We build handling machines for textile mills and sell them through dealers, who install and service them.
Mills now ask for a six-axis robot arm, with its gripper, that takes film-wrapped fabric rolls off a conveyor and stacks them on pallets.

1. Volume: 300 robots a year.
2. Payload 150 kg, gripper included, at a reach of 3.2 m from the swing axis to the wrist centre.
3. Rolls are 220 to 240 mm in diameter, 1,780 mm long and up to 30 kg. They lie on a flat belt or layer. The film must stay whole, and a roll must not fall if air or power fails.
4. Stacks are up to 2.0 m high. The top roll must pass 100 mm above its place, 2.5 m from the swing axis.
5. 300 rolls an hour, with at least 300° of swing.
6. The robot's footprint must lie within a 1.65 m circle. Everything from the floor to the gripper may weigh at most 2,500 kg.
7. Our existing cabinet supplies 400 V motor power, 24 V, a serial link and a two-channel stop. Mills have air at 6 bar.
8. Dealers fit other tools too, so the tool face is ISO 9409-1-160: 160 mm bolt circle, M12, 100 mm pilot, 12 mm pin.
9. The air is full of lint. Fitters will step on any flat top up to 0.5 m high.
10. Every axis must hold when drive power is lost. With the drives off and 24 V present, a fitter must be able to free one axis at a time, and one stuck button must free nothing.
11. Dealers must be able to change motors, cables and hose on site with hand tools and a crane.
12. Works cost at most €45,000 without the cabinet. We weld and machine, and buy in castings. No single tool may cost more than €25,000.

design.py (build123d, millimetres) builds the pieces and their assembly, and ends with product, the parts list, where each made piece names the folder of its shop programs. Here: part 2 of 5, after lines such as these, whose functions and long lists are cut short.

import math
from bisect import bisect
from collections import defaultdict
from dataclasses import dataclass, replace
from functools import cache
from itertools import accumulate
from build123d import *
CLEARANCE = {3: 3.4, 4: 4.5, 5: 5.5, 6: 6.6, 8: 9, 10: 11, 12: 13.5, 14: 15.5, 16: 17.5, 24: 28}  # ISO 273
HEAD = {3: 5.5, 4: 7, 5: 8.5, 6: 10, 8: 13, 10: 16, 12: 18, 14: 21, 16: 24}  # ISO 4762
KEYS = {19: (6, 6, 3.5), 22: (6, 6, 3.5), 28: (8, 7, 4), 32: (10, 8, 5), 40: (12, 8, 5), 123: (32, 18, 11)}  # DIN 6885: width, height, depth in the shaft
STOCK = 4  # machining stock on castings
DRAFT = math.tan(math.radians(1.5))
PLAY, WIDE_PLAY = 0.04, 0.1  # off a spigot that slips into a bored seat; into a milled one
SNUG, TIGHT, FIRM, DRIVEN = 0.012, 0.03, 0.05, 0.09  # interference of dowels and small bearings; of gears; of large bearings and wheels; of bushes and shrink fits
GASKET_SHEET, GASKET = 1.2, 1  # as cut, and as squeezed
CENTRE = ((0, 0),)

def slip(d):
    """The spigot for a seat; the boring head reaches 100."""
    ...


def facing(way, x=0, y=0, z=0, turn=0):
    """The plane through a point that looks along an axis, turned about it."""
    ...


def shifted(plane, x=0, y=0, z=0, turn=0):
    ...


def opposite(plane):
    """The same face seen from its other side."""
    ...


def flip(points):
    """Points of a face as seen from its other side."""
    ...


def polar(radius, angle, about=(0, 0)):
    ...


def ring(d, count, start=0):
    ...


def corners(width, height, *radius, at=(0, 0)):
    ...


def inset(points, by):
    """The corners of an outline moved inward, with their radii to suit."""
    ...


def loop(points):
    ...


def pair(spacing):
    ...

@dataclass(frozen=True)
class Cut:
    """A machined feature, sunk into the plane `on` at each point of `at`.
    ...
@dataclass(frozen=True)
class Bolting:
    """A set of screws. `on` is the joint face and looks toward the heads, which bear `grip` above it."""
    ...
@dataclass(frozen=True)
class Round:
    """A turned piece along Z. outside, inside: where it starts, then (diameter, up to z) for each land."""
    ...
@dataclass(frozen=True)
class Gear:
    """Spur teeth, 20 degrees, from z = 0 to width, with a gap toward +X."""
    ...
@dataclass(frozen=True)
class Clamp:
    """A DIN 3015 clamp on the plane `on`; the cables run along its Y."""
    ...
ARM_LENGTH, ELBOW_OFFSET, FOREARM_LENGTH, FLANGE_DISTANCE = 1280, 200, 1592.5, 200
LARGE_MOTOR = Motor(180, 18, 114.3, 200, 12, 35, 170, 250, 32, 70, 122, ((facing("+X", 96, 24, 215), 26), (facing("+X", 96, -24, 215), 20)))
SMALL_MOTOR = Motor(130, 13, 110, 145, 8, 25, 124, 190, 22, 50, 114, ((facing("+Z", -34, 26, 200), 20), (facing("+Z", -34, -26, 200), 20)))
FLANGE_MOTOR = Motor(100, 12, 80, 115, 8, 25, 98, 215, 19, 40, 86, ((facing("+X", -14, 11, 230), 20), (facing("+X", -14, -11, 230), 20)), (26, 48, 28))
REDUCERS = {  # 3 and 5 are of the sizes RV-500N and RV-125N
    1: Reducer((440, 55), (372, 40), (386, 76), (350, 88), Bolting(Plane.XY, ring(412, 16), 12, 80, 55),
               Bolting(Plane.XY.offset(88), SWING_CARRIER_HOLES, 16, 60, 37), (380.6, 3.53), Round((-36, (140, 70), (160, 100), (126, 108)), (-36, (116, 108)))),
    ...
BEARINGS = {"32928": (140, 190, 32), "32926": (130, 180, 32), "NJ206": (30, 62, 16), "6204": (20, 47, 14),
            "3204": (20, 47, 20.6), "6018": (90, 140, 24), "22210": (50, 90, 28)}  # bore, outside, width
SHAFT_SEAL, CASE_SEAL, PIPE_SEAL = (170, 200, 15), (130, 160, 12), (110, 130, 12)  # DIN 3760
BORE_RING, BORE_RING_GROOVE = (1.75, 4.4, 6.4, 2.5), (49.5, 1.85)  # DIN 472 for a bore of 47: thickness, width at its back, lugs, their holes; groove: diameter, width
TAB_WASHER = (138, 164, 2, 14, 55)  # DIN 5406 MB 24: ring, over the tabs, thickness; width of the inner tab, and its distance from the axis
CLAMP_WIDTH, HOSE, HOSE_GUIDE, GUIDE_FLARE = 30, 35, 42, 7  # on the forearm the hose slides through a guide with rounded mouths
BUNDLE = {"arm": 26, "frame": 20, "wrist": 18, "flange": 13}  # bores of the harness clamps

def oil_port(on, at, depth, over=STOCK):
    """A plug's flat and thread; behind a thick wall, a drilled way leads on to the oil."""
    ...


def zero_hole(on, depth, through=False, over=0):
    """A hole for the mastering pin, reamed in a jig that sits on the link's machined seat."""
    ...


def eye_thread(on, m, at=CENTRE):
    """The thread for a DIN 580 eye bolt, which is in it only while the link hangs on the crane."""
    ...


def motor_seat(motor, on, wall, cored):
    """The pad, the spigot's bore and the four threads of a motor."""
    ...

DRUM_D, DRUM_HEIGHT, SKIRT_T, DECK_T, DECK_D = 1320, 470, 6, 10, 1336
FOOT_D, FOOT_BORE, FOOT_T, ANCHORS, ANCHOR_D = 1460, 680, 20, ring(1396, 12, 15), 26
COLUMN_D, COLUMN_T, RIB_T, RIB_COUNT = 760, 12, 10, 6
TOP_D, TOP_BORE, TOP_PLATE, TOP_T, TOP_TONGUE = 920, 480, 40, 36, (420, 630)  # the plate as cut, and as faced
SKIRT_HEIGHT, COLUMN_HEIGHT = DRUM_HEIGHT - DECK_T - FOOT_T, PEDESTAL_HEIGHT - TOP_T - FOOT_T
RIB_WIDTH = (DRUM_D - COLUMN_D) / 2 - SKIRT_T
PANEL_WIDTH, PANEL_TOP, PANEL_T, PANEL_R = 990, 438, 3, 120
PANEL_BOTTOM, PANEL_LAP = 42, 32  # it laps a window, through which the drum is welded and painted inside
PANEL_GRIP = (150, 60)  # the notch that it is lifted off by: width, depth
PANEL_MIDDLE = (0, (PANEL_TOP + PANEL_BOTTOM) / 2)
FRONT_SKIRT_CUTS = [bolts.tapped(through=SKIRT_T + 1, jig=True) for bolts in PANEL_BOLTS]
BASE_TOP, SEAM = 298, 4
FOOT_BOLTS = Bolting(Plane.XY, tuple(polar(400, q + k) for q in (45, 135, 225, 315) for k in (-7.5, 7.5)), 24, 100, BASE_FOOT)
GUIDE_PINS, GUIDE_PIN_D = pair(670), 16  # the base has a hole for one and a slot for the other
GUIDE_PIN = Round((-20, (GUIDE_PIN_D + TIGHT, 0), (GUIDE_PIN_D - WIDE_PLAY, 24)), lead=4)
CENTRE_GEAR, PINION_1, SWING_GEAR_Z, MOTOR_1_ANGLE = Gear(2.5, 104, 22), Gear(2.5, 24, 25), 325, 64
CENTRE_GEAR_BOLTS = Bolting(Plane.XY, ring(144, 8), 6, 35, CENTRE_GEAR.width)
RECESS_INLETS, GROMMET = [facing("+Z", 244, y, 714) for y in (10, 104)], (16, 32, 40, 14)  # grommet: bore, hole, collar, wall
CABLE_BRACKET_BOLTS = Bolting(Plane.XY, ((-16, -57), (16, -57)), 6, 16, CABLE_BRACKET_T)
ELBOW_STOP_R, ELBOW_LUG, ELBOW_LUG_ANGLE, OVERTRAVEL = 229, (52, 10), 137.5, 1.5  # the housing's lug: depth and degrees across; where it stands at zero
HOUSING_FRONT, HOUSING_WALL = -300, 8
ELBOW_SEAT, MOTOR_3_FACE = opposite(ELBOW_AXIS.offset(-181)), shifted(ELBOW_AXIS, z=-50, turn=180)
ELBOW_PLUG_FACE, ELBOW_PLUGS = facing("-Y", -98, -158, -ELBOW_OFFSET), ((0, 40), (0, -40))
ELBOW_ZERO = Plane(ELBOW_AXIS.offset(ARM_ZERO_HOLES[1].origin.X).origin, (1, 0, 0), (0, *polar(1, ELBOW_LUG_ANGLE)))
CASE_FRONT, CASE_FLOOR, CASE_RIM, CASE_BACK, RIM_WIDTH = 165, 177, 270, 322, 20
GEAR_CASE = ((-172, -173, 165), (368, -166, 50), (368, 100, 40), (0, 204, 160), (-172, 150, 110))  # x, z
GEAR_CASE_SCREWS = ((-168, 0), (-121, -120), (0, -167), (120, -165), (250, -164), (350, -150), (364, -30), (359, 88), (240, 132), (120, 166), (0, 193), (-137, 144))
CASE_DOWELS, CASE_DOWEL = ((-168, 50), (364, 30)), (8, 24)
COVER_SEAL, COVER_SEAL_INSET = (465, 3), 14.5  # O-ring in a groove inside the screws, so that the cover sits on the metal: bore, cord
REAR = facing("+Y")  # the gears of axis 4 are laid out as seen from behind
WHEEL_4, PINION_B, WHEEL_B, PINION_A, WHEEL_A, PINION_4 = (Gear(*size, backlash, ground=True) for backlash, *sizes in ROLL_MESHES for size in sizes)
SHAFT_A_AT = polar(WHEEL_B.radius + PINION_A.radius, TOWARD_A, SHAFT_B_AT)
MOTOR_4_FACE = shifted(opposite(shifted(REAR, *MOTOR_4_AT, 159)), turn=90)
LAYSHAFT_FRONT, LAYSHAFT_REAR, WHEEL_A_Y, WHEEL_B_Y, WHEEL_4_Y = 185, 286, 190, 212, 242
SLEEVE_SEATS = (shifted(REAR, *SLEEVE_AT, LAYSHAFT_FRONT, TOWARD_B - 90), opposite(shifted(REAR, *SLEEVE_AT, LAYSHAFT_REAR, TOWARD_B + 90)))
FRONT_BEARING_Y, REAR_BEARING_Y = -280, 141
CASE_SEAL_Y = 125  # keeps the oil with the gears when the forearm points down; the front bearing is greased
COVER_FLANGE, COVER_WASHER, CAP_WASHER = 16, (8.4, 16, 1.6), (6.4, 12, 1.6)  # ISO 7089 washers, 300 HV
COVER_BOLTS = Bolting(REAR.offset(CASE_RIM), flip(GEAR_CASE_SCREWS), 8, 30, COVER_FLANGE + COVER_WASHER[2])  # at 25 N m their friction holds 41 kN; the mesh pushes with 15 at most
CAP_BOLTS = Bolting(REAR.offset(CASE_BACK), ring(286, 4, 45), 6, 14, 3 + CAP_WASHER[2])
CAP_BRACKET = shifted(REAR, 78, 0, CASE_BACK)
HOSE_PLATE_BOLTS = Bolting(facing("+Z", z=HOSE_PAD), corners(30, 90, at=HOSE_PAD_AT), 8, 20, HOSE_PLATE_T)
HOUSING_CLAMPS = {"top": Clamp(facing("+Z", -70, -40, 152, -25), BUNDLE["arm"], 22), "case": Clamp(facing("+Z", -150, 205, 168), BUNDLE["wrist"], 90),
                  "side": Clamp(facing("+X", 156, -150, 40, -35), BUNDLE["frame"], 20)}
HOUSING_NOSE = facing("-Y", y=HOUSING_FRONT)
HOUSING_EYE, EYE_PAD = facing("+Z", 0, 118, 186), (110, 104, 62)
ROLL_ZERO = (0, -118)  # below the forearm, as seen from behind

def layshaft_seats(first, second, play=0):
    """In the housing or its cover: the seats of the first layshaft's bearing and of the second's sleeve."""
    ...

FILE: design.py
HOUSING_CUTS = [
    Cut("spot", ELBOW_SEAT, 364, raw=258, over=STOCK + 1), Cut("seat", ELBOW_SEAT, REDUCERS[3].pilot[0], 44, raw=258), REDUCERS[3].case_bolts.moved(ELBOW_SEAT).tapped(),
    Cut("face", MOTOR_3_FACE, 63, at=CENTRE + loop(corners(128, 128)) + ((-96, -64), (-96, 96), (96, 96), (96, -64), (64, -64)), raw=102, over=STOCK + 1),
    *motor_seat(LARGE_MOTOR, MOTOR_3_FACE, 33, 102)[1:],
    Cut("spot", HOUSING_NOSE, 310, raw=168, over=STOCK + 1), Cut("seat", HOUSING_NOSE, SHAFT_SEAL[1], SHAFT_SEAL[2], raw=168),
    Cut("seat", HOUSING_NOSE.offset(-SHAFT_SEAL[2]), 190 - FIRM, 37, raw=168, ground=True), *oil_port(ELBOW_PLUG_FACE, ELBOW_PLUGS, 54),
    Cut("face", REAR.offset(CASE_RIM), 80, at=loop(flip(GEAR_CASE_SCREWS)), over=STOCK + 1), COVER_BOLTS.tapped(),
    Cut("ream", REAR.offset(CASE_RIM), CASE_DOWEL[0], 13, flip(CASE_DOWELS)), Cut("seat", REAR.offset(CASE_FLOOR), 180 - FIRM, CASE_FLOOR - REAR_BEARING_Y, raw=162, over=1, ground=True),
    Cut("seat", REAR.offset(CASE_SEAL_Y + CASE_SEAL[2]), *CASE_SEAL[1:], raw=144, over=1),
    *layshaft_seats(shifted(REAR, *SHAFT_A_AT, LAYSHAFT_FRONT), SLEEVE_SEATS[0]),
    zero_hole(shifted(HOUSING_NOSE, *ROLL_ZERO), 8), zero_hole(ELBOW_ZERO.offset(ELBOW_STOP_R + ELBOW_LUG[0] / 2), ELBOW_LUG[0], through=True, over=1), eye_thread(HOUSING_EYE, 16),
    HOSE_PLATE_BOLTS.tapped(jig=True), *(c.bolts.tapped(jig=True) for c in HOUSING_CLAMPS.values())]
MOTOR_4_CUTS = [Cut("spot", MOTOR_4_FACE, 190, raw=98, over=STOCK + 2), *motor_seat(SMALL_MOTOR, MOTOR_4_FACE, 20, 98)[1:]]
COVER_FACE = opposite(REAR.offset(CASE_RIM))
COVER_GROOVE = Cut("groove", COVER_FACE, 4, 0.8 * COVER_SEAL[1], inset(GEAR_CASE, COVER_SEAL_INSET))
COVER_PLUGS = ((-290, 60), (-290, -100))
GEAR_COVER_CUTS = [
    Cut("face", COVER_FACE, 80, at=loop(GEAR_CASE_SCREWS), over=STOCK + 1), Cut("drill", COVER_FACE, CLEARANCE[8], 20, GEAR_CASE_SCREWS, through=True),
    COVER_GROOVE, Cut("ream", COVER_FACE, CASE_DOWEL[0], COVER_FLANGE + 2, CASE_DOWELS[:1], through=True),  # H7 on its m6 dowel
    Cut("keyway", shifted(COVER_FACE, *CASE_DOWELS[1]), CASE_DOWEL[0] + 0.06, 13, pair(2), over=1),  # a slot for the other, which only keeps the cover from turning
    *layshaft_seats(opposite(shifted(REAR, *SHAFT_A_AT, LAYSHAFT_REAR)), SLEEVE_SEATS[1], play=0.2),
    Cut("spot", CAP_BOLTS.on, 320, raw=102, over=STOCK + 1), Cut("seat", CAP_BOLTS.on, PIPE_SEAL[1], PIPE_SEAL[2], raw=102), Cut("spot", CAP_BOLTS.on.offset(-12), 116, 8, raw=102),
    replace(COVER_BOLTS, grip=COVER_FLANGE).sunk(40, COVER_WASHER[1] + 2),
    CAP_BOLTS.tapped(), CABLE_BRACKET_BOLTS.moved(CAP_BRACKET).tapped(), *oil_port(REAR.offset(CASE_BACK - 4), COVER_PLUGS, 14)]
LAYSHAFT_A = Round((-37, (20 + SNUG, -23), (26, -18), (28 + TIGHT, 0), (PINION_A.tip, 30), (26, 78), (20 + SNUG, 92)))  # z = 0 where its teeth begin
LAYSHAFT_B = Round((-67, (30 + SNUG, -51), (38, -24), (40 + FIRM, 0), (PINION_B.tip, 46), (38, 50), (30 + SNUG, 66)))
WHEEL_4_BORE, SPACER_STOCK, PRELOAD = 123, 0.4, 0.05


def spacer(stock=0):
    """Sets the taper bearings. Before the roll wheel goes on, the nut closes their play through a gauge sleeve, the shaft's shoulder
    is measured from the rear bearing, and the spacer is ground to that length and the preload."""
    end = WHEEL_4_Y - REAR_BEARING_Y - BEARINGS["32926"][2] + stock
    return Round((-stock, (142, end)), (-stock, (130.2, end)), lead=0.5 + stock)


def keyway(d, start, length):
    width, _, depth = KEYS[d]
    return Cut("keyway", facing("+X", d / 2), width, depth, ((0, start + width / 2), (0, start + length - width / 2)), over=1)


SHAFT_KEYS = {"A": (28, -17, 16), "B": (40, -23, 22), "forearm": (WHEEL_4_BORE, WHEEL_4_Y + 0.1, 37.8)}  # shaft, start, length; the forearm's is cut square to its wheel's width

# ---------------------------------------------------------------- Forearm: Z along axis 4 toward the rear

FOREARM_JOINT, EXTENDER_LENGTH, FOREARM_FLANGE, FOREARM_NECK, FOREARM_PILOT, COLLAR_D = -580, 450, 214, 156, 150, 250
FOREARM_REAR_BORE = 80
FRONT_SHOULDER_D, FRONT_SHOULDER_STEP = 154, 2  # bears on the front bearing's inner ring alone
FOREARM_SHAFT = Round((FOREARM_JOINT, (FOREARM_FLANGE, -526), (COLLAR_D, -304), (170, FRONT_BEARING_Y - FRONT_SHOULDER_STEP), (FRONT_SHOULDER_D, FRONT_BEARING_Y),
                       (140 + FIRM, -246), (134, CASE_SEAL_Y - 5), (130 - PLAY, 180), (129.6, WHEEL_4_Y), (WHEEL_4_BORE + DRIVEN, 276), (120, 302), (110, 326)),
                      lead=1, grooves=((117, 276, 280),), screwed=((120, 2, 302, 280),))
FOREARM_CASTING = ((0, -584), (222, -584), (222, -534), (186, -516, 10), (196, -410, 300), (236, -335, 20), (258, -324), (258, -302), (178, -293), (178, -278), (148, -274),
                   (148, -242), (142, -238), (142, 140), (136, 182), (133, 283), (128, 286), (128, 305), (118, 308), (118, 325), (0, 338))
FOREARM_BORE = ((0, -680), (222, -650), (222, -584), (132, -584), (132, -530, 10), (168, -505, 20), (178, -400, 60), (210, -335, 12), (140, -312, 20),
                (114, -250, 20), (114, 90, 40), (FOREARM_REAR_BORE, 215, 40), (FOREARM_REAR_BORE, 390), (0, 402))
EXTENDER = ((0, -26), (222, -2), (222, 30), (FOREARM_NECK, 37, 5), (FOREARM_NECK, 413, 5), (222, 420), (222, 452), (0, 476))  # as cast
EXTENDER_ENDS = Round((-5, (slip(FOREARM_PILOT), 0), (FOREARM_FLANGE, EXTENDER_LENGTH), (slip(FOREARM_PILOT), EXTENDER_LENGTH + 5)), lead=1)
EXTENDER_BORE = ((0, -98), (134, -80), (134, 530), (0, 548))
FOREARM_HOLES = ring(186, 12, 15)
EXTENDER_BOLTS = (Bolting(Plane.XY, FOREARM_HOLES, 12, 50, 28), Bolting(facing("-Z", z=EXTENDER_LENGTH), FOREARM_HOLES, 12, 50, 28))
FOREARM_DOWEL = ((0, 93),)
EXTENDER_CLAMP_ANGLE = 135
EXTENDER_CLAMP = Clamp(Plane(Rot(0, 0, EXTENDER_CLAMP_ANGLE) * facing("+X", 84, 0, 220).location), HOSE_GUIDE, 16)
EXTENDER_CUTS = [*(cut for b in EXTENDER_BOLTS for cut in (replace(b.drilled(), jig=True), Cut("ream", opposite(b.on), CASE_DOWEL[0] + 0.05, 13, FOREARM_DOWEL, jig=True))),
                 EXTENDER_CLAMP.bolts.tapped(jig=True)]
SHAFT_END = facing("-Z", z=FOREARM_JOINT)
FOREARM_CUTS = [replace(EXTENDER_BOLTS[1], on=SHAFT_END).tapped(jig=True), Cut("ream", SHAFT_END, CASE_DOWEL[0], 13, FOREARM_DOWEL, jig=True),
                zero_hole(facing("+Z", *ROLL_ZERO, HOUSING_FRONT - SEAM), 46, through=True), replace(keyway(WHEEL_4_BORE, WHEEL_4_Y - KEYS[WHEEL_4_BORE][0] / 2, WHEEL_4.width + KEYS[WHEEL_4_BORE][0]), over=4),
                Cut("keyway", facing("-X", 0.5 - TAB_WASHER[4]), TAB_WASHER[3] + 2, 0, ((0, WHEEL_4_Y + WHEEL_4.width), (0, 299)), over=9)]  # for the washer's tab

# ---------------------------------------------------------------- Wrist fork: origin at the wrist centre

FORK_END = FOREARM_LENGTH + FOREARM_JOINT - EXTENDER_LENGTH
GEAR_SIDE, GAP_LEFT, GAP_RIGHT, CABLE_SIDE, WRIST_LEFT, WRIST_RIGHT = -180, -108, 112, 158, -218, 200
CHEEK_RIM, CHEEK_END, LID_WALL = 17, (476, 104), 6


def cheek(r, y=CHEEK_END[0], z=CHEEK_END[1]):
    """The outline (y, z) of a cheek that is r round the wrist centre, and narrows to z at its rear end, y."""
    return ((-r, -r, 0.95 * r), (y / 2, -r, 3 * r), (y, -z, 0.9 * z), (y, z, 0.9 * z), (y / 2, r, 3 * r), (-r, r, 0.95 * r))


def cheek_screws(r, *along):
    """Its cover's screws, in turn round the rim."""
    middle = r - CHEEK_RIM / 2
    upper = (polar(middle + 2.5, 135), (10, middle), (120, middle), *along)
    return ((-middle, 0), *upper, (CHEEK_END[0] - CHEEK_RIM / 2, 0), *((y, -z) for y, z in upper[::-1]))


GEAR_CHEEK_R, CABLE_CHEEK_R = 130, 118
GEAR_CHEEK, GEAR_CHEEK_SCREWS = cheek(GEAR_CHEEK_R), cheek_screws(GEAR_CHEEK_R, (245, 120), (340, 110), (432, 90))
CABLE_CHEEK, CABLE_CHEEK_SCREWS = cheek(CABLE_CHEEK_R), cheek_screws(CABLE_CHEEK_R, (230, 109.5), (335, 104), (430, 89))
# Each cheek is crowned, and its rear end sweeps in to the neck; its cover goes on from there as a dome. Contours: x, then the outline's r, y and z.
CHEEKS = {"gear": ((GEAR_SIDE - STOCK, 129, 470, 102), (GEAR_SIDE, GEAR_CHEEK_R, *CHEEK_END), (-166, 133, 494, 109), (-150, 135, 510, 112), (-134, 135, 521, 112),
                   (-121, 132, 526, 108), (-112, 126, 525, 101), (GAP_LEFT, 117, 518, 92)),
          "cable": ((CABLE_SIDE + STOCK, 117, 470, 102), (CABLE_SIDE, CABLE_CHEEK_R, *CHEEK_END), (147, 120, 492, 108), (135, 120, 506, 109),
                    (123, 117, 515, 106), (115, 111, 516, 99), (GAP_RIGHT, 103, 510, 91))}
DOMES = {"gear": ((GEAR_SIDE - GASKET + STOCK, 130.5, 477, 104.5), (-184, 129.5, 475, 103.5), (-191, 127, 466, 100), (-198, 120, 438, 92), (-205, 106, 390, 78),
                  (-211, 85, 328, 60), (-215.5, 58, 256, 40), (WRIST_LEFT, 28, 180, 19)),
         "cable": ((CABLE_SIDE + GASKET - STOCK, 118.5, 477, 104.5), (162, 117.5, 475, 103.5), (170, 115, 465, 100), (178, 109, 440, 92), (186, 97, 398, 79),
                   (192.5, 79, 344, 62), (197.5, 54, 278, 41), (WRIST_RIGHT, 26, 205, 19))}
DOME_ROOMS = {"gear": ((DOMES["gear"][0][0], 113.5, 459, 87), (-184, 113, 457, 86), (-191, 112, 440, 84), (-197, 108, 405, 77), (-202, 94, 357, 64),
                       (-206, 76, 305, 51), (-209.5, 52, 248, 35), (WRIST_LEFT + LID_WALL, 26, 176, 17)),
              "cable": ((DOMES["cable"][0][0], 101.5, 459, 87), (162, 101, 457, 86), (170, 100, 443, 84), (177, 96, 412, 77), (183, 85, 372, 66),
                        (188, 69, 324, 53), (191.5, 50, 268, 37), (WRIST_RIGHT - LID_WALL, 24, 200, 17))}
FORK_BODY = [(230, -140, 150, -132, 132, 2.3, 0), (340, -148, 164, -134, 134, 2.5, 0), (430, -152, 170, -130, 130, 3, 0), (490, -144, 158, -121, 121, 2.9, 0),
             (545, -112, 114, -109, 109, 2.1, 0), (FORK_END + STOCK, -107, 107, -107, 107, 2, 0)]  # y, right, left, below, above, fullness
THROAT = ((-200, -150), (350, -150), (245, -62, 60), (245, 62, 60), (350, 150), (-200, 150))
FORK_WALL, FORK_ROOM = 8, ((363, -150), (253, -58, 52), (253, 58, 52), (363, 150), (524, 150), (524, -150))
INPUT_GEAR_5, IDLER_5, PINION_5, WRIST_GEAR_X = Gear(2, 100, 12), Gear(2, 105, 12), Gear(2, 26, 12), -181  # 8.6 m/s at full speed
IDLER_Y = INPUT_GEAR_5.radius + IDLER_5.radius
IDLER_SHOULDER, IDLER_HUB = -8, (64, 19)  # the idler's bearing lies between a shoulder and a retaining ring; hub: diameter, end
IDLER_RING_Z = IDLER_SHOULDER + BEARINGS["3204"][2]
MOTOR_5_Y = IDLER_Y + IDLER_5.radius + PINION_5.radius
BEND_SEAT, MOTOR_5_FACE, IDLER_FACE = facing("+X", -154), facing("+X", -143, MOTOR_5_Y), facing("-X", -167, IDLER_Y)
BEND_BOLTS, GEAR_FLOOR = REDUCERS[5].case_bolts.moved(BEND_SEAT), GAP_LEFT - 9
GEAR_ROOM = ((-157, 125, 491, 101), (-146, 127, 502, 103), (-132, 126, 512, 103), (GEAR_FLOOR, 121, 515, 97))
BEND_HUB, END_WASHER = 18, (CLEARANCE[6], 38, 3)  # the bend wheel slips onto its key, and a screw in the shaft's end clamps it to the shoulder
END_BOLT = Bolting(facing("-Z", z=REDUCERS[5].shaft.outside[0]), CENTRE, 6, 16, 1 + END_WASHER[2])
GEAR_PIN = Round((-8, (slip(16), 0), (27, 6), (20, 26.4)), (-8, (9, 26.4)))
GEAR_PIN_BOLT, PIN_WASHER = Bolting(facing("+Z", z=-9), CENTRE, 8, 50, 37.6), (8.4, 24, 2)  # ISO 7093 washer
CABLE_FLOOR, SUPPORT_BEARING_X = 138, 118
CABLE_ROOM = ((CABLE_FLOOR + 1, 111, 491, 100), (133, 111, 497, 100), (127, 110, 502, 99), (GAP_RIGHT + 9, 107, 505, 96))
SUPPORT_FACE = facing("+X", SUPPORT_BEARING_X + BEARINGS["6018"][2])
BEND_ZERO, BEND_ZERO_LUG = facing("+Z", 101, 0, 78), (26, 24, 14)
WRIST_CLAMPS = {"rear": Clamp(facing("+X", 84, 420, 0, 90), BUNDLE["wrist"]), "cheek": Clamp(facing("+X", CABLE_FLOOR, 222, 0, 90), BUNDLE["flange"], 19)}
GEAR_LID_BOLTS = Bolting(facing("-X", GEAR_SIDE), flip(GEAR_CHEEK_SCREWS), 6, 20, 10)
CABLE_LID_BOLTS = Bolting(facing("+X", CABLE_SIDE), CABLE_CHEEK_SCREWS, 6, 20, 10)
WRIST_PLUGS, WRIST_PLUG_FACE = ((-100, 44), (-250, -40)), facing("-X", WRIST_LEFT + 9)
CHEEK_CLAMP = Clamp(facing("+X", WRIST_RIGHT, 160, 38, 120), HOSE)  # holds the end of the thick conduit, from which a thinner one goes on to the gripper
FORK_BACK = facing("+Y", y=FORK_END)
FORK_CUTS = [
    *(cut for b in (GEAR_LID_BOLTS, CABLE_LID_BOLTS) for cut in (Cut("face", b.on, 80, at=loop(b.at), over=STOCK + 1), b.tapped())),
    Cut("spot", BEND_BOLTS.on, 224, raw=170, over=STOCK + 1), Cut("seat", BEND_BOLTS.on, REDUCERS[5].nose[0], 29, raw=170), BEND_BOLTS.tapped(),
    Cut("spot", IDLER_FACE, 48, over=STOCK + 1), Cut("seat", IDLER_FACE, 16, 9), GEAR_PIN_BOLT.moved(IDLER_FACE).tapped(),
    Cut("seat", opposite(MOTOR_5_FACE).offset(16), SMALL_MOTOR.spigot, 22, raw=98, over=1), SMALL_MOTOR.bolts(MOTOR_5_FACE).tapped(jig=True),
    Cut("face", MOTOR_5_FACE, 63, at=CENTRE + loop(corners(74, 74)), raw=98, over=STOCK + 1),
    Cut("seat", SUPPORT_FACE, BEARINGS["6018"][1] + PLAY, BEARINGS["6018"][2], raw=126, over=1, ground=True),  # G7: the outer ring floats
    zero_hole(BEND_ZERO, BEND_ZERO_LUG[2], through=True),
    Cut("spot", FORK_BACK, 240, raw=132, over=STOCK + 1), Cut("seat", FORK_BACK, FOREARM_PILOT, 6, raw=132), replace(EXTENDER_BOLTS[0], on=FORK_BACK).tapped(),
    Cut("ream", FORK_BACK, CASE_DOWEL[0], 13, FOREARM_DOWEL), *(c.bolts.tapped(jig=True) for c in WRIST_CLAMPS.values())]


def lid_cuts(bolts):
    face = opposite(bolts.on.offset(GASKET))
    return [Cut("face", face, 80, at=loop(flip(bolts.at)), over=STOCK + 1), Cut("drill", face, CLEARANCE[6], 14, flip(bolts.at), through=True), bolts.sunk(32, 20)]


GEAR_LID_CUTS = lid_cuts(GEAR_LID_BOLTS) + oil_port(WRIST_PLUG_FACE, WRIST_PLUGS, 13, over=9)
CABLE_LID_CUTS = lid_cuts(CABLE_LID_BOLTS) + [CHEEK_CLAMP.bolts.tapped(through=14)]

# ---------------------------------------------------------------- Tilting housing: origin at the wrist centre, the tool toward -Z

TILT_WIDTH, TILT_FULLNESS, TILT_TOP, TILT_CAP_TOP, TILT_BORE = 156, 3.6, 170, 220, 140
TILT_BODY = [(z, -w / 2, w / 2, -w / 2, w / 2, n, 0) for z, w, n in (
    (-110, 182, 2), (-55, 180, 2), (-25, 170, 2.4), (5, TILT_WIDTH + 2, 3.4), (40, TILT_WIDTH, TILT_FULLNESS), (TILT_TOP + STOCK, TILT_WIDTH, TILT_FULLNESS))]  # z, width, fullness
MOTOR_CAP_CORNER, MOTOR_CAP_DOME = 46, 40  # radii
MOTOR_CAP_ROOM = ((0, TILT_TOP - STOCK), (136, TILT_TOP - STOCK), (132, 212, 30), (0, 212))
TILT_OUTLINE = corners(TILT_WIDTH - 3, TILT_WIDTH - 3, 50)
TURN_SEAT, MOTOR_6_FACE = facing("-Z", z=-106), facing("+Z", z=-52)
SUPPORT_SEAT = BEARINGS["6018"][0] + TIGHT
SUPPORT_SHAFT = Round((0, (slip(86), 14), (SUPPORT_SEAT, 40), (100, 44)), (0, (56, 44)), lead=1)
SUPPORT_BOLTS = Bolting(facing("+X", 102), ring(74, 6), 6, 45, 35)
# The cables of motor 6 cross axis 5 in a coil of one and a half turns, which winds and unwinds without twisting them; a carrier on the support shaft takes its end round.
COIL_R, CABLE_CARRIER_T, CARRIER_SPACER = 66, 3, (5.3, 10, 30)
CABLE_CARRIER = ((24, -27, 6), (42, -27, 6), (COIL_R + 5, -15, 4), (COIL_R + 5, 15, 4), (42, 27, 6), (24, 27, 6))
CABLE_CARRIER_WINDOW = corners(10, 18, 2, at=(COIL_R - 10, 0))  # leaves a bridge for the tie
CABLE_CARRIER_BOLTS = Bolting(Plane.XY.offset(44), (polar(37, 30), polar(37, -30)), 5, 40, CARRIER_SPACER[2] + CABLE_CARRIER_T)
SUPPORT_CUTS = [SUPPORT_BOLTS.own().drilled(44), SUPPORT_BOLTS.own().sunk(10, 11), CABLE_CARRIER_BOLTS.tapped()]
MOTOR_CAP_BOLTS = Bolting(facing("+Z", z=TILT_TOP), corners(110, 110), 6, 20, 10)
TILT_PLUG_FACE, TILT_PLUGS = facing("+Y", 0, 86, -68), pair(44)  # at the back
TILT_FLUTE_D, TILT_FLUTES = 26, corners(100, 154)  # two run down the front, and two down the back
TILT_FLUTE = ((0, -10), (TILT_FLUTE_D, -10, 12.5), (TILT_FLUTE_D, 148, 12.5), (0, 148))
GAUGE_SOCKET = Cut("tap", facing("-Y", 0, -88, -52), 10, 8)  # takes the calibration gauge
TURN_ZERO_R = 95
TURN_ZERO = facing("+Z", 0, TURN_ZERO_R, TURN_SEAT.origin.Z + 14)
TILT_CUTS = [
    Cut("spot", TURN_SEAT, 220, raw=68, over=STOCK + 1), Cut("seat", TURN_SEAT, REDUCERS[6].pilot[0], 24, raw=68), REDUCERS[6].case_bolts.moved(TURN_SEAT).tapped(),
    Cut("seat", TURN_SEAT.offset(-24), FLANGE_MOTOR.spigot, 36, raw=68), FLANGE_MOTOR.bolts(MOTOR_6_FACE).tapped(jig=True),
    Cut("spot", MOTOR_CAP_BOLTS.on, 220, raw=138, over=STOCK + 1), Cut("spot", MOTOR_6_FACE, 139, raw=78, over=STOCK + 1), MOTOR_CAP_BOLTS.tapped(),
    Cut("spot", facing("-X", -104), 176, over=STOCK + 1), Cut("seat", facing("-X", -104), REDUCERS[5].carrier[0], 6), REDUCERS[5].carrier_bolts.moved(BEND_SEAT).tapped(),
    Cut("spot", facing("+X", 108), 130, raw=54, over=STOCK + 1), Cut("seat", facing("+X", 108), 86, 6, raw=54), SUPPORT_BOLTS.tapped(),
    zero_hole(TURN_ZERO, 14, through=True), zero_hole(facing("-Y", BEND_ZERO.origin.X, -57), 10),
    *oil_port(TILT_PLUG_FACE, TILT_PLUGS, 60), Cut("sink", GAUGE_SOCKET.on, 14, over=STOCK), GAUGE_SOCKET]
MOTOR_CAP_CUTS = [Cut("spot", opposite(MOTOR_CAP_BOLTS.on), 220, raw=130, over=STOCK + 1), MOTOR_CAP_BOLTS.drilled(12), MOTOR_CAP_BOLTS.sunk(36)]
TOOL_D, TOOL_PILOT, TOOL_CIRCLE, TOOL_DOWEL = 200, 100, 160, (12, 24)  # ISO 9409-1-160
GUARD_PILOT = 174
TOOL_DISC = Round((-40, (slip(GUARD_PILOT), -37), (TOOL_D, 0)), (-40, (REDUCERS[6].carrier[0], -36), (30, -8), (TOOL_PILOT, 0)), lead=1)  # Z out of the flange
GUARD_RING = Round((-2.5, (180, 19)), (-2.5, (GUARD_PILOT, 0), (REDUCERS[6].nose[0] + 2, 19)))  # turns with the disc, clear of the reducer, and comes off with it
GUARD_BOLTS = Bolting(facing("-Z", z=TOOL_DISC.outside[0]), ring(165, 3, 15), 4, 20, 13)
GUARD_RING_CUTS = [GUARD_BOLTS.own().sunk(7, 8), Cut("drill", Plane.XY.offset(GUARD_BOLTS.grip), CLEARANCE[4], GUARD_BOLTS.grip, GUARD_BOLTS.at, through=True)]
DISC_DOWEL = ((0, 50),)  # clocks the disc on its reducer
TOOL_DOWEL_AT = (polar(TOOL_CIRCLE / 2, 90),)
DISC_BOLTS = replace(REDUCERS[6].carrier_bolts, on=facing("+Z", z=-36))
TOOL_DISC_CUTS = [Cut("tap", Plane.XY, 12, 22, ring(TOOL_CIRCLE, 12, 90)[1:]), Cut("ream", Plane.XY, TOOL_DOWEL[0], 13, TOOL_DOWEL_AT),
                  DISC_BOLTS.sunk(19), Cut("drill", Plane.XY.offset(-8), CLEARANCE[14], 28, DISC_BOLTS.at, through=True),
                  GUARD_BOLTS.tapped(), Cut("ream", opposite(DISC_BOLTS.on), CASE_DOWEL[0], 13, DISC_DOWEL), zero_hole(facing("-Z", 0, TURN_ZERO_R, -37), 10)]

# ---------------------------------------------------------------- Gripper: origin on the tool flange, Z up

POST_D, POST_WALL, POST_FLANGE_T, DECK_TOP = 120, 8, 15, -158
POST_LENGTH = -DECK_TOP - 2 * POST_FLANGE_T
POST_HEAD = Round((-POST_FLANGE_T - 4, (POST_D - 2 * POST_WALL - 0.5, -POST_FLANGE_T), (TOOL_D, 0), (slip(TOOL_PILOT), 6)), (-POST_FLANGE_T - 4, (80, 6)), lead=1)
POST_FOOT = Round((0, (190, POST_FLANGE_T), (POST_D - 2 * POST_WALL - 0.5, POST_FLANGE_T + 4)), (0, (80, POST_FLANGE_T + 4)), lead=1)
POST_BOLTS = Bolting(facing("-Z"), ring(TOOL_CIRCLE, 6), 12, 30, POST_FLANGE_T)
POST_HEAD_CUTS = [POST_BOLTS.drilled(), Cut("ream", Plane.XY, TOOL_DOWEL[0] + 0.05, POST_FLANGE_T, TOOL_DOWEL_AT, through=True)]
DECK, RAIL_GROOVE, DECK_WASHER = (800, 190, 22), 2, (13, 24, 2.5)  # ISO 7089 washers, 300 HV
RAIL_ROOM = 0.3  # in its groove; one rail of a jaw is screwed down against a flank, and the other finds its place as the jaw is run to and fro
DECK_UNDER = facing("-Z", z=DECK_TOP - DECK[2])
RAIL_FACE = DECK_UNDER.offset(-RAIL_GROOVE)
DECK_BOLTS = Bolting(facing("-Z", z=DECK_TOP), tuple(polar(TOOL_CIRCLE / 2, a) for a in (30, 150, 210, 330)), 12, 40, DECK[2] + DECK_WASHER[2])
DECK_DOWELS = ring(TOOL_CIRCLE, 2, 90)
POST_FOOT_CUTS = [replace(DECK_BOLTS, on=facing("-Z")).tapped(through=POST_FLANGE_T), Cut("drill", facing("-Z"), HEAD[12] + 2, POST_FLANGE_T, POST_BOLTS.at, through=True),
                  Cut("ream", facing("-Z"), CASE_DOWEL[0] + 0.05, POST_FLANGE_T, DECK_DOWELS, through=True)]
ROLL_D, ROLL_LENGTH, ROLL_Z, ROLL_X = 240, 1780, -733, 40
JAW_WIDTH, JAW_HEIGHT, JAW_T, JAW_SHUT, JAW_OPEN = 820, 90, 8, 20, 60
LEG_WIDTH, LEG_T, LEG_BEND_R, TOE_ANGLE, TOE_LENGTH, LINER = 90, 12, 36, 45, 50, (34, 6, 150)  # liner: width, thickness, height
LEG_X, LEG_Y = (JAW_WIDTH - LEG_WIDTH) / 2, -ROLL_D / 2 - LINER[1]
LEG_STRAIGHT = DECK_TOP - ROLL_Z + (-LEG_Y - LEG_BEND_R) * math.tan(math.radians(TOE_ANGLE / 2))
LEG_HOLES, LEG_HOLE_D = tuple((x, -146 - 28 * k) for k in range(17) for x in (-28, 28)), 12
TOE_TIP = polar(TOE_LENGTH, TOE_ANGLE - 90, polar(LEG_BEND_R, TOE_ANGLE + 180, (LEG_BEND_R, -LEG_STRAIGHT)))  # y, z
TOE_FACE, TOE_HOLES = Plane((0, *TOE_TIP), (1, 0, 0), (0, *polar(1, TOE_ANGLE + 180))).offset(LEG_T), tuple((x, 26) for x, _ in pair(56))

LEG_CUTS = [Cut("drill", on, LEG_HOLE_D, LEG_T, at, through=True, jig=True) for on, at in ((facing("-Y", y=-LEG_T), LEG_HOLES[-4:]), (TOE_FACE, TOE_HOLES))]  # next to the bend, so drilled after it
LEG_BOLTS = Bolting(facing("-Y"), corners(56, 56, at=(0, -45)), 8, 20, LEG_T)  # a full grip, 250 N at the toe, puts 85 MPa on the leg below them
JAW_INSIDE = LEG_Y + JAW_T
JAW_OUTLINE = ((-JAW_WIDTH / 2, 0, 2), (-JAW_WIDTH / 2, -JAW_HEIGHT, 2), (-125, -JAW_HEIGHT, 10), (-105, -74, 10), (105, -74, 10), (125, -JAW_HEIGHT, 10), (JAW_WIDTH / 2, -JAW_HEIGHT, 2), (JAW_WIDTH / 2, 0, 2))
JAW_CUTS = [Cut("tap", facing("+Z", z=JAW_T), 8, JAW_T, tuple((s * LEG_X + x, y) for s in (-1, 1) for x, y in LEG_BOLTS.at), through=True, jig=True)]
RAIL, CARRIAGE, RAILS_X, CARRIAGE_Y = (20, 190, 17.5), (44, 92, 30), (350, -290), 12  # size 20 profile rail with long carriages, their end wipers included
RAIL_BOLTS = Bolting(Plane.XY, ((0, -60), (0, 0), (0, 60)), 5, 20, 9)
SHELF_TOP, SHELF_T, SHELF_PLATE = RAIL_FACE.origin.Z - CARRIAGE[2], 12, 15  # each finger of the shelf bears 130 N m of the grip
CARRIAGE_BOLTS = Bolting(Plane.XY.offset(CARRIAGE[2]), corners(32, 50), 5, 18, SHELF_T)
JAW_PINION, RACK = Gear(2, 36, 18), (20, 20, -100, 70)  # rack: width, height, from, to
RACK_BACK = JAW_PINION.radius - JAW_PINION.module + RACK[0]
RACK_BOLTS = Bolting(facing("-Z", z=SHELF_TOP), flip((46.5, y) for y in (-84, -52, -20)), 6, 20, SHELF_T)
SHELF_OUTLINE = ((-400, JAW_INSIDE), (400, JAW_INSIDE), (400, -90, 4), (376, -90, 6), (376, 46, 4), (324, 46, 4), (324, -90, 12), (56, -90, 12), (56, -10, 4), (35, -10, 4), (35, -90, 8),
                 (-28, -90, 4), (-28, -104, 4), (-60, -104, 4), (-60, -90, 4), (-264, -90, 12), (-264, 46, 4), (-316, 46, 4), (-316, -90, 12), (-400, -90, 4))
SPINE_T, SPINE_BOTTOM, CYLINDER_Z = 12, -342, -270
SPINE_OUTLINE = ((-400, SPINE_BOTTOM, 6), (400, SPINE_BOTTOM, 6), (400, -228, 6), (250, -228, 8), (250, DECK_TOP - DECK[2]), (100, DECK_TOP - DECK[2]), (100, -228, 8),
                 (-100, -228, 8), (-100, DECK_TOP - DECK[2]), (-250, DECK_TOP - DECK[2]), (-250, -228, 8), (-400, -228, 6))
SPINE_SLOTS, SPINE_SLOT, SPINE_SLOT_Z = (94, 147, 200, 253), (54, 16, 50), -296  # slot: length, width, slant
SPINE_BOLTS = Bolting(opposite(DECK_UNDER), pair(240) + pair(304) + pair(368) + pair(432), 6, 25, 11)
CYLINDER, CYLINDER_FACE = (64, 186, 20, 40), facing("-Y", 0, SPINE_T / 2, CYLINDER_Z)  # ISO 15552, bore 50: square, length, rod, boss
CYLINDER_BOLTS = Bolting(Plane.XY, corners(46.5, 46.5), 8, 25, SPINE_T)
CYLINDER_PORTS, CYLINDER_SWITCHES = (-24, -170), (-62, -134)
ROD_BLOCK_T = 20
ROD_BLOCK = ((-50, SHELF_TOP - SHELF_T), (-50, -288, 4), (-28, -302, 4), (28, -302, 4), (50, -288, 4), (50, SHELF_TOP - SHELF_T))
ROD_BLOCK_BOLTS = Bolting(facing("+Z", 0, JAW_INSIDE + ROD_BLOCK_T / 2, SHELF_TOP - SHELF_T), pair(32), 8, 30, SHELF_PLATE)
SHELF_HOLES = {5: [(rail + x, CARRIAGE_Y + y) for rail in RAILS_X for x, y in CARRIAGE_BOLTS.at], 6: flip(RACK_BOLTS.at)}
SHELF_FIRST_CUTS = [Cut("keyway", facing("+Z", RACK[0] / 2 - RACK_BACK, JAW_INSIDE, SHELF_PLATE), RACK[0] + 4, SHELF_PLATE - SHELF_T + 1, ((0, -2), (0, 16)), over=1),  # lets the other rack's tip by
                    Cut("drill", facing("+Z", 0, ROD_BLOCK_BOLTS.on.origin.Y, SHELF_PLATE), CLEARANCE[8], SHELF_PLATE, ROD_BLOCK_BOLTS.at, through=True)]  # what lies close to the beam is cut before welding
SEAT_EDGE = JAW_INSIDE + 12  # the seats are faced and drilled in one set-up after welding, and the cutters stop here, clear of the beam and its weld
SHELF_CUTS = [*(Cut("face", facing("+Z", x, SEAT_EDGE + 40, SHELF_T), 80, at=loop(((-38, 111), (38, 111), (38, 0), (-38, 0))), over=SHELF_PLATE - SHELF_T) for x, _ in pair(636)),
              Cut("face", facing("+Z", RACK_BACK - RACK[0] / 2, SEAT_EDGE + 20, SHELF_T), 40, at=((0, 110), (0, 0)), over=SHELF_PLATE - SHELF_T),
              *(Cut("drill", facing("+Z", z=SHELF_T), CLEARANCE[m], SHELF_T, tuple(at), through=True) for m, at in SHELF_HOLES.items())]
ROD_WASHER, ROD_NUT = (17, 25.4, 3.4), (16, 24, 8)  # a pair of wedge-lock washers; ISO 4035
PISTON_ROD_END = SPINE_T / 2 - JAW_INSIDE - ROD_BLOCK_T
BOX, BOX_T, BOX_FOOT = (204, 120, 118), 1.5, 18
BOX_FLOOR = facing("+Z", 222, 32, DECK_TOP)
VALVE, VALVE_BOLTS = (110, 50, 56), Bolting(shifted(BOX_FLOOR, -42, -22), pair(100), 5, 20, 8 + BOX_T)
BOX_LID_BOLTS = Bolting(BOX_FLOOR, corners(BOX[0] + 22, 80), 5, 10, BOX_T)
BOX_HOLE, BOX_HOLE_D = (10, 28), GROMMET[2] + 2
HOSE_INLET, HOSE_THREAD, VALVE_NOSE = facing("-X", -20, -72, 18.5), 20, (40, 74, 26)  # on the valve terminal, ahead of the box
HOSE_ELBOW = Pos(0, 0, 40) * Rot(-100, 0, 0)
HOSE_MOUTH = HOSE_ELBOW * Pos(0, 0, 16)
SENSOR, SENSOR_BOLTS = (32, 44, 14), Bolting(facing("+Y", 305, SPINE_T / 2, -318), pair(22), 3, 20, 14)
SENSOR_SOCKET = facing("+X", SENSOR[0] / 2 + 1.5, 12, SENSOR[2] / 2)
DECK_CUTS = [
    DECK_BOLTS.drilled(DECK[2]), Cut("ream", opposite(DECK_BOLTS.on), CASE_DOWEL[0], 13, DECK_DOWELS), SPINE_BOLTS.drilled(DECK[2]), SPINE_BOLTS.sunk(12),
    VALVE_BOLTS.tapped(), BOX_LID_BOLTS.tapped(), Cut("spot", shifted(BOX_FLOOR, *BOX_HOLE), GROMMET[1], DECK[2] + 0.5),
    *(cut for x in RAILS_X for s in (1, -1) for cut in (Cut("keyway", shifted(DECK_UNDER, s * x, turn=90), RAIL[0] + RAIL_ROOM, RAIL_GROOVE, pair(DECK[1] + 4), over=1),
                                                        RAIL_BOLTS.moved(shifted(RAIL_FACE, s * x)).tapped())),
    Cut("spot", DECK_UNDER, 66, RAIL_GROOVE), Cut("seat", RAIL_FACE, 16, 9), GEAR_PIN_BOLT.moved(RAIL_FACE).tapped(through=11, jig=True)]
SPINE_CUTS = [SPINE_BOLTS.tapped(jig=True), SENSOR_BOLTS.tapped(through=SPINE_T, jig=True), replace(CYLINDER_BOLTS.moved(CYLINDER_FACE).drilled(), jig=True)]
ROD_BLOCK_CUTS = [ROD_BLOCK_BOLTS.tapped(jig=True), Cut("drill", facing("-Y", 0, JAW_INSIDE, CYLINDER_Z), 16.5, ROD_BLOCK_T, through=True, jig=True)]


def plain_wheel(gear, bore, hub=()):
    length = hub[1] if hub else gear.width
    return Round((0, (gear.tip, gear.width), *([hub] if hub else [])), (0, (bore, length)))


def lightening(gear, circle, count, d):
    return [Cut("drill", Plane.XY.offset(gear.width), d, gear.width, ring(circle, count, 180 / count), through=True)]


WHEELS = {  # teeth, blank, the shaft that it is keyed to, holes
    "centre gear": (CENTRE_GEAR, plain_wheel(CENTRE_GEAR, 126 + PLAY), 0, lightening(CENTRE_GEAR, 200, 12, 25) + [Cut("drill", Plane.XY.offset(22), CLEARANCE[6], 22, CENTRE_GEAR_BOLTS.at, through=True)]),
    "swing pinion": (PINION_1, plain_wheel(PINION_1, 32 - TIGHT, (50, 64)), 32, []),
    "roll wheel": (WHEEL_4, plain_wheel(WHEEL_4, WHEEL_4_BORE), WHEEL_4_BORE, lightening(WHEEL_4, 214, 12, 40)),
    "second wheel": (WHEEL_B, plain_wheel(WHEEL_B, 40), 40, lightening(WHEEL_B, 116, 6, 40)),
    "first wheel": (WHEEL_A, plain_wheel(WHEEL_A, 28), 28, lightening(WHEEL_A, 92, 6, 25)),
    "roll pinion": (PINION_4, plain_wheel(PINION_4, 22 - TIGHT, (36, 44)), 22, []),
    "bend pinion": (PINION_5, plain_wheel(PINION_5, 22 - TIGHT, (36, 30)), 22, []),
    "bend idler": (IDLER_5, Round((-11, (IDLER_HUB[0], 0), (IDLER_5.tip, IDLER_5.width), IDLER_HUB), (-11, (42, IDLER_SHOULDER), (47 - SNUG, IDLER_HUB[1])),
                                  recesses=((BORE_RING_GROOVE[0], IDLER_RING_Z, IDLER_RING_Z + BORE_RING_GROOVE[1]),)), 0, lightening(IDLER_5, 132, 6, 50)),
    "bend wheel": (INPUT_GEAR_5, plain_wheel(INPUT_GEAR_5, 28 + PLAY, (48, BEND_HUB)), 28, lightening(INPUT_GEAR_5, 122, 6, 50)),
    "jaw pinion": (JAW_PINION, Round((-7, (60, 0), (JAW_PINION.tip, 18)), (-7, (42, -4), (47 - SNUG, 18))), 0, []),
}


# ---------------------------------------------------------------- Lofted bodies

def section(x, y0, y1, z0, z1, n, mid, slope, side):
    """The outline across X at x: y0 to y1 wide at height mid, z0 to z1 high. n: 2 an ellipse, 3 full, 6 nearly square; (above, below) if they differ. Both halves lean in from mid by slope, the draft."""
    y, half, edges = (y0 + y1) / 2, (y1 - y0) / 2, []
    for high, power in zip((z1 - mid, z0 - mid), n if isinstance(n, tuple) else (n, n)):
        if abs(high) < 1e-6:
            edges.append(Edge.make_line((x, y1, mid), (x, y0, mid)))
            continue
        lean = min(slope * abs(high), 0.6 * half)
        turns = [k * math.pi / 400 for k in range(401)]
        rise = [abs(math.sin(t)) ** (2 / power) if 0 < k < 400 else 0 for k, t in enumerate(turns)]
        fine = [Vector(x, y + (half - lean * r) * math.copysign(abs(math.cos(t)) ** (2 / power), math.cos(t)), mid + high * r) for t, r in zip(turns, rise)]
        run = [0, *accumulate((b - a).length for a, b in zip(fine, fine[1:]))]
        spots = [(bisect(run, s := run[-1] * k / 12) - 1, s) for k in range(1, 12)]
        points = [fine[0], *(fine[i] + (fine[i + 1] - fine[i]) * ((s - run[i]) / (run[i + 1] - run[i])) for i, s in spots), fine[-1]]
        ways = [Vector(0, -lean, way * high).normalized() * (run[-1] / 12) for way in (1, -1)]
        edges.append(Edge.make_spline(points, ways, parameters=list(range(13)), scale=False))
    return Wire([edges[side < 0], Edge.make_line((x, y0, mid), (x, y1, mid))] if side else edges)


def rounded(s, depth, how):
    """Rows that close the end s over depth: a "dome", a barrel about "y" or "z" (which narrows at its tip, for draft), or "flat" with an edge of that radius."""
    x, y0, y1, z0, z1, n, mid = s
    y, out = (y0 + y1) / 2, []
    for f in (0.08, 0.14, 0.2, 0.3, 0.4, 0.5, 0.6, 0.7, 0.8, 0.87, 0.93, 0.97, 0.99, 1):
        fy, fz = {"dome": (f, f), "y": (1, f), "z": (f, 1 - (1 - f) ** 4 * 1.3), "flat": (1, 1)}[how]
        edge = abs(depth) * (1 - f) * (how == "flat")
        out.append((x + depth * (1 - math.sqrt(1 - f * f)), y + (y0 - y) * fy + edge, y + (y1 - y) * fy - edge, mid + (z0 - mid) * fz + edge, mid + (z1 - mid) * fz - edge, n, mid))
    return out


def even(rows):
    """Rows at even steps, on curves that pass through the given ones and never overshoot them: a loft through uneven sections bulges."""
    flat = [(*r[:5], *(r[5] if isinstance(r[5], tuple) else (r[5], r[5])), r[6]) for r in rows]
    steps = [math.hypot(b[0] - a[0], max(abs(v - u) for u, v in zip(a[1:5], b[1:5]))) for a, b in zip(flat, flat[1:])]
    rates = [[(v - u) / h for u, v in zip(a, b)] for a, b, h in zip(flat, flat[1:], steps)]
    slopes = [rates[0], *([2 * p * q / (p + q) if p * q > 0 else 0 for p, q in zip(a, b)] for a, b in zip(rates, rates[1:])), rates[-1]]
    out, count = [], min(max(round(sum(steps) / 15), 20), 40)
    for i in range(count):
        s, k = i * sum(steps) / (count - 1), 0
        while k < len(steps) - 1 and s > steps[k]:
            s, k = s - steps[k], k + 1
        t, h = s / steps[k], steps[k]
        r = [(1 + 2 * t) * (1 - t) ** 2 * a + t * (1 - t) ** 2 * h * p + t * t * (3 - 2 * t) * b + t * t * (t - 1) * h * q for a, b, p, q in zip(flat[k], flat[k + 1], slopes[k], slopes[k + 1])]
        out.append((*r[:5], (r[5], r[6]), r[7]))
    return out


def laid(rows, wall, start, end, past):
    rows = [(*r[:5], r[5] if len(r) > 5 else 2.5, r[6] if len(r) > 6 else (r[3] + r[4]) / 2) for r in rows]
    if wall:
        slope = lambda k, i: (rows[min(k + 1, len(rows) - 1)][i] - rows[max(k - 1, 0)][i]) / (rows[min(k + 1, len(rows) - 1)][0] - rows[max(k - 1, 0)][0])
        rows = [(r[0], *(r[i] + wall * math.hypot(1, slope(k, i)) * (1 if i % 2 else -1) for i in range(1, 5)), *r[5:]) for k, r in enumerate(rows)]
    for way, how in ((1, start), (-1, end)):
        first, rest = (rows[0], rows[1:]) if way > 0 else (rows[-1], rows[-2::-1])
        first = (first[0] + way * (wall if how else -past * bool(wall)), *first[1:])
        rows = ((rounded(first, way * max(how[0] - wall, 1), how[1]) if how else [first]) + rest)[::way]
    return even(rows)


def body(rows, wall=0.0, start=None, end=None, side=0, past=1.0, draft=1.5, at=Plane.XY, seams=()):
    """A smooth solid along X through rows (x, y0, y1, z0, z1, n, mid); n and mid may be left off; mid = z0 (a flat bottom) is for solid bodies with square or dome ends only.
    start, end: (depth, "dome", "y", "z" or "flat") closes that end inside the first or last x, round or with an edge radius, and the next row lies further in than depth; None cuts it square and leaves it open.
    With wall: the room inside, which runs past an open end. side: 1 or -1 gives only what lies above or below mid; a room then reaches 1 past it, so that a half shell is the one less the other. at: where X, Y and Z lie.
    seams: the sections at which one loft ends and the next begins."""
    rows = [(*r[:6], r[6] - side * bool(wall)) for r in laid(rows, wall, start, end, past)]
    near = [(rows[max(k - 1, 0)], rows[min(k + 1, len(rows) - 1)]) for k in range(len(rows))]
    steep = [min(math.hypot(1, max(abs(b[1] - a[1]), abs(b[2] - a[2])) / (b[0] - a[0])), 4) for a, b in near]
    wires = [at * section(*r, math.tan(math.radians(draft)) * s, side) for r, s in zip(rows, steep)]
    if not seams:
        return Solid.make_loft(wires)
    stretches = [Shell.make_loft(wires[a:b + 1]) for a, b in zip((0, *seams), (*seams, len(wires)))]
    return Solid(Shell([Face(wires[0]), *(face for s in stretches for face in s.faces()), Face(wires[-1])])).fix()


# ---------------------------------------------------------------- Sketches and features

def outline(points):
    """A face through corners (x, y) or (x, y, radius)."""
    spans = []
    for before, here, after in zip((points[-1], *points), points, (*points[1:], points[0])):
        p = Vector(here[:2])
        a, b = (Vector(before[:2]) - p).normalized(), (Vector(after[:2]) - p).normalized()
        radius, half = (here[2] if len(here) > 2 else 0), math.acos(max(-1, a.dot(b))) / 2
        back = radius / math.tan(half)
        spans.append((p + a * back, p + (a + b).normalized() * (radius / math.sin(half) - radius), p + b * back) if radius else (p,))
    edges = []
    for span, following in zip(spans, (*spans[1:], spans[0])):
        edges += [Edge.make_three_point_arc(*span)] if len(span) > 1 else []
        edges.append(Edge.make_line(span[-1], following[0]))
    face = Face(Wire(edges))
    return face if face.normal_at().Z > 0 else -face


def prism(points, on, height):
    return Solid.extrude(on * outline(points), on.z_dir * height)


def drafted(points, on, height, edge=0, slope=DRAFT):
    """An outline raised from a plane with draft, its far edge rounded."""
    far = on.offset(height)
    solid = Solid.make_loft([(on * outline(points)).outer_wire(), (far * outline(inset(points, abs(height) * slope))).outer_wire()], ruled=True)
    rim = [e for e in solid.edges() if abs(far.to_local_coords(e.center()).Z) < 1e-3]
    return solid.fillet(edge, rim) if edge else solid


def contoured(contours):
    """A smooth solid across X through the outlines of a cheek."""
    rows = even([(x, r, y / 3, z, 0, 2, 0) for x, r, y, z in contours])
    return Solid.make_loft([(Plane.YZ.offset(x) * outline(cheek(r, 3 * third, z))).outer_wire() for x, r, third, z, *_ in rows])


def radial(flat):
    """The wedge, from the pedestal's axis outward, that cuts a flat outline out of the drum's front with square edges."""
    def seen(edge, y):
        points = [Vector(y * math.tan(2 * p.X / DRUM_D), -y, p.Y) for k in range(9) for p in [edge @ (k / 8)]]
        return Edge.make_spline(points, parameters=list(range(9))) if edge.geom_type == GeomType.CIRCLE else Edge.make_line(points[0], points[-1])
    return Solid.make_loft([Wire([seen(edge, y) for edge in flat.outer_wire().edges()]) for y in (DRUM_D / 4, DRUM_D)], ruled=True)


def post(on, width, length, height):
    """A cast pad whose top is the plane."""
    grow = 2 * height * DRAFT
    return drafted(corners(width + grow, length + grow, 8), on.offset(-height), height)


def arm_post(on, width, length, height):
    """The same, with one corner radius from root to top."""
    grow = 2 * height * DRAFT
    return Solid.make_loft([(on.offset(-height) * outline(corners(width + grow, length + grow, 8))).outer_wire(), (on * outline(corners(width, length, 8))).outer_wire()], ruled=True)


def clamp_posts(clamps, shape=post):
    return [shape(c.on, c.size[0] + 4, CLAMP_WIDTH + 4, c.post) for c in clamps if c.post]


def revolved(profile, on=Plane.XY):
    """A solid of revolution about a plane's normal, through corners (diameter, height) or (diameter, height, radius)."""
    return on.location * Solid.revolve(Plane.XZ * outline([(p[0] / 2, *p[1:]) for p in profile]), 360, Axis.Z)


def rod(d, start, end, on=Plane.XY):
    return Solid.make_cylinder(d / 2, end - start, on.offset(start))


def tube(bore, d, start, end, on=Plane.XY):
    return revolved(((bore, start), (d, start), (d, end), (bore, end)), on)


def boss(d, start, end, on=Plane.XY):
    """A round cast boss that narrows to d at its end."""
    return revolved(((0, start), (d + 4 * DRAFT * abs(end - start), start), (d, end), (0, end)), on)


def turned(shape):
    outside, inside = shape.profile(), shape.profile(bore=True)
    solid = revolved(outside + (inside[::-1] or [(0, outside[-1][1]), (0, outside[0][1])]))
    for d, start, end in shape.grooves:
        solid -= tube(d, d + 12, start, end)
    for d, start, end in shape.recesses:
        solid -= rod(d, start, end)
    return solid


def cutters(cut):
    """The room that a machined feature takes out."""
    top, d, depth = cut.over, cut.d, cut.depth
    if cut.kind == "face":
        (x0, x1), (y0, y1) = ((min(v), max(v)) for v in zip(*cut.at))
        return [prism(corners(x1 - x0 + d, y1 - y0 + d, d / 2 - 0.01, at=((x0 + x1) / 2, (y0 + y1) / 2)), cut.on, top)]
    if cut.kind == "keyway":
        with BuildSketch(cut.on.offset(-depth)) as slot:
            SlotCenterPoint((Vector(cut.at[0]) + Vector(cut.at[1])) / 2, cut.at[1], d)
        return [Solid.extrude(slot.sketch.face(), cut.on.z_dir * (depth + top))]
    if cut.kind == "groove":
        return [prism(inset(cut.at, -d / 2), cut.on, -depth) - prism(inset(cut.at, d / 2), cut.on, -depth)]
    if cut.kind == "seat":
        profile = [(0, top + 0.5), (d + 1.6, top + 0.5), (d + 1.6, 0), (d, -0.8), (d, -depth), (0, -depth)]
    elif cut.kind == "spigot":
        profile = [(d - 1.6, 0), (cut.raw, 0), (cut.raw, -depth), (d, -depth), (d, -0.8)]
    elif cut.kind in ("spot", "sink") or cut.through:
        profile = [(0, top), (d, top), (d, -depth), (0, -depth)]
    else:
        step = [(d, -depth), (cut.drill_d, -depth)] if cut.kind != "drill" else []
        profile = [(0, top), (d, top), *step, (cut.drill_d, -cut.drill_depth), (0, -cut.drill_depth - drill_point(cut))]
    tool = revolved(list(dict.fromkeys(profile)))
    return [cut.on.location * Pos(x, y) * tool for x, y in cut.at]


def drill_point(cut):
    """The height of the cone that a hole ends in: 118 degrees in a jig, 140 on the mill; flat over 25 mm, and after a jig's bottoming reamer."""
    return 0 if cut.drill_d > 25 or cut.jig and cut.kind == "ream" and not cut.through else cut.drill_d / 2 / math.tan(math.radians(59 if cut.jig else 70))


def machine(cuts):
    """Takes machined features out of the piece that is being built: flats first, then seats, then holes."""
    for cut in cuts:
        if cut.kind == "face":
            add(cutters(cut), mode=Mode.SUBTRACT)
    for kinds in (("spot",), ("seat", "spigot", "sink", "keyway", "groove"), ("tap", "ream"), ("drill",)):
        if tools := [tool for cut in cuts if cut.kind in kinds for tool in cutters(cut)]:
            add(tools, mode=Mode.SUBTRACT)


def toothed(gear):
    """The outline that a hob leaves: involute flanks, and roots rounded by its tips."""
    m, pitch_r, slant = gear.module, gear.radius, math.radians(20)
    half, tip_r = math.pi * m / 4 + gear.backlash / 2, 0.2 * m
    corner = (half - 1.25 * m * math.tan(slant) - tip_r * math.tan(math.radians(35)), pitch_r - 1.25 * m + tip_r)
    hob = [polar(tip_r, a, corner) for a in range(-90, -19, 10)] + [(half + h * m / 40 * math.tan(slant), pitch_r + h * m / 40) for h in range(-44, 44)]

    def gap(r):
        reach = [(w, y, s * math.sqrt(max(r * r - y * y, 0))) for w, y in hob if y <= r + 1e-9 for s in (1, -1)]
        return math.degrees(max(math.atan2(x, y) - (x - w) / pitch_r for w, y, x in reach))

    flank = [(r, gap(r)) for r in (pitch_r + h * m for h in (-1.25, -1.19, -1.05, -0.8, -0.45, 0, 0.5, 1))]
    step, edges = 360 / gear.teeth, []
    for k in range(gear.teeth):
        rise = [Vector(polar(r, k * step + a)) for r, a in flank]
        fall = [Vector(polar(r, (k + 1) * step - a)) for r, a in flank[::-1]]
        edges += [Edge.make_spline(rise), Edge.make_line(rise[-1], fall[0]), Edge.make_spline(fall), Edge.make_line(fall[-1], polar(flank[0][0], (k + 1) * step + flank[0][1]))]
    return Wire(edges)


def cut_teeth(gear):
    """Puts teeth in place of the blank's rim."""
    rim = gear.module * (gear.teeth - 2.5) - 0.4
    add(tube(rim, gear.tip + 2, 0, gear.width), mode=Mode.SUBTRACT)
    extrude(Face(toothed(gear), [Wire.make_circle(rim / 2)]), gear.width, dir=(0, 0, 1), clean=False)


def hub_keyway(d):
    """Width of a hub's keyway, and how far it reaches from the axis."""
    width, height, depth = KEYS[d]
    return width, d / 2 + height - depth + 0.3


def broach(d, start, end):
    width, reach = hub_keyway(d)
    add(prism(corners(reach, width, at=(reach / 2, 0)), Plane.XY.offset(start), end - start), mode=Mode.SUBTRACT)


def plain_turned(shape, cuts=()):
    with BuildPart() as piece:
        add(turned(shape))
        machine(cuts)
    return piece.part


def finished(casting, cuts):
    with BuildPart() as piece:
        add(casting)
        machine(cuts)
    return piece.part


# ---------------------------------------------------------------- Pedestal

PEDESTAL_TOP_CUTS = [Cut("face", Plane.XY, 80, at=tuple((x * (-1) ** row, -450 + 67 * row) for row in range(17) for x in (-366, 366)), over=TOP_PLATE - TOP_T),  # after welding, flat within 0.2
                     FOOT_BOLTS.tapped(through=TOP_T, jig=True), Cut("ream", Plane.XY, GUIDE_PIN_D, -GUIDE_PIN.outside[0], GUIDE_PINS)]
PEDESTAL_EDGE_CUTS = [Cut("face", Plane.XY, 80, at=((x, -280), (x, 280)), over=TOP_PLATE - TOP_T) for x, _ in pair(TOP_D - 72)]


def make_pedestal_foot():
    with BuildPart() as foot:
        with BuildSketch():
            Circle(FOOT_D / 2)
            Circle(FOOT_BORE / 2, mode=Mode.SUBTRACT)
            with Locations(*ANCHORS):
                Circle(ANCHOR_D / 2, mode=Mode.SUBTRACT)
        extrude(amount=FOOT_T)
    return foot.part


def make_pedestal_column():
    with BuildPart() as column:
        with BuildSketch():
            Circle(COLUMN_D / 2)
            Circle(COLUMN_D / 2 - COLUMN_T, mode=Mode.SUBTRACT)
        extrude(amount=COLUMN_HEIGHT)
    return column.part


def make_pedestal_rib():
    with BuildPart() as rib:
        with BuildSketch():
            add(outline(((0, 20), (20, 0), (RIB_WIDTH - 20, 0), (RIB_WIDTH - 20, 60, 20), (80, SKIRT_HEIGHT), (20, SKIRT_HEIGHT), (0, SKIRT_HEIGHT - 20))))
        extrude(amount=RIB_T)
    return rib.part


def make_pedestal_skirt():
    with BuildPart() as skirt:
        with BuildSketch(Plane.XZ):
            with Locations((DRUM_D / 2, 0)):
                Rectangle(SKIRT_T, SKIRT_HEIGHT, align=(Align.MAX, Align.MIN))
        revolve(axis=Axis.Z, revolution_arc=180)
    return skirt.part


def panel_window():
    with BuildSketch() as window:
        with Locations(PANEL_MIDDLE):
            RectangleRounded(PANEL_WIDTH - 2 * PANEL_LAP, PANEL_TOP - PANEL_BOTTOM - 2 * PANEL_LAP, PANEL_R - PANEL_LAP)
        with Locations((0, PANEL_TOP - PANEL_LAP)):
            RectangleRounded(PANEL_GRIP[0] + 10, 2 * PANEL_LAP, 6)  # lets the fingers in behind the notch
    return window.face()


def make_front_skirt():
    with BuildPart() as skirt:
        add(Pos(0, 0, FOOT_T) * Rot(0, 0, 180) * make_pedestal_skirt())
        add(radial(panel_window()), mode=Mode.SUBTRACT)
        machine(FRONT_SKIRT_CUTS)
    return skirt.part
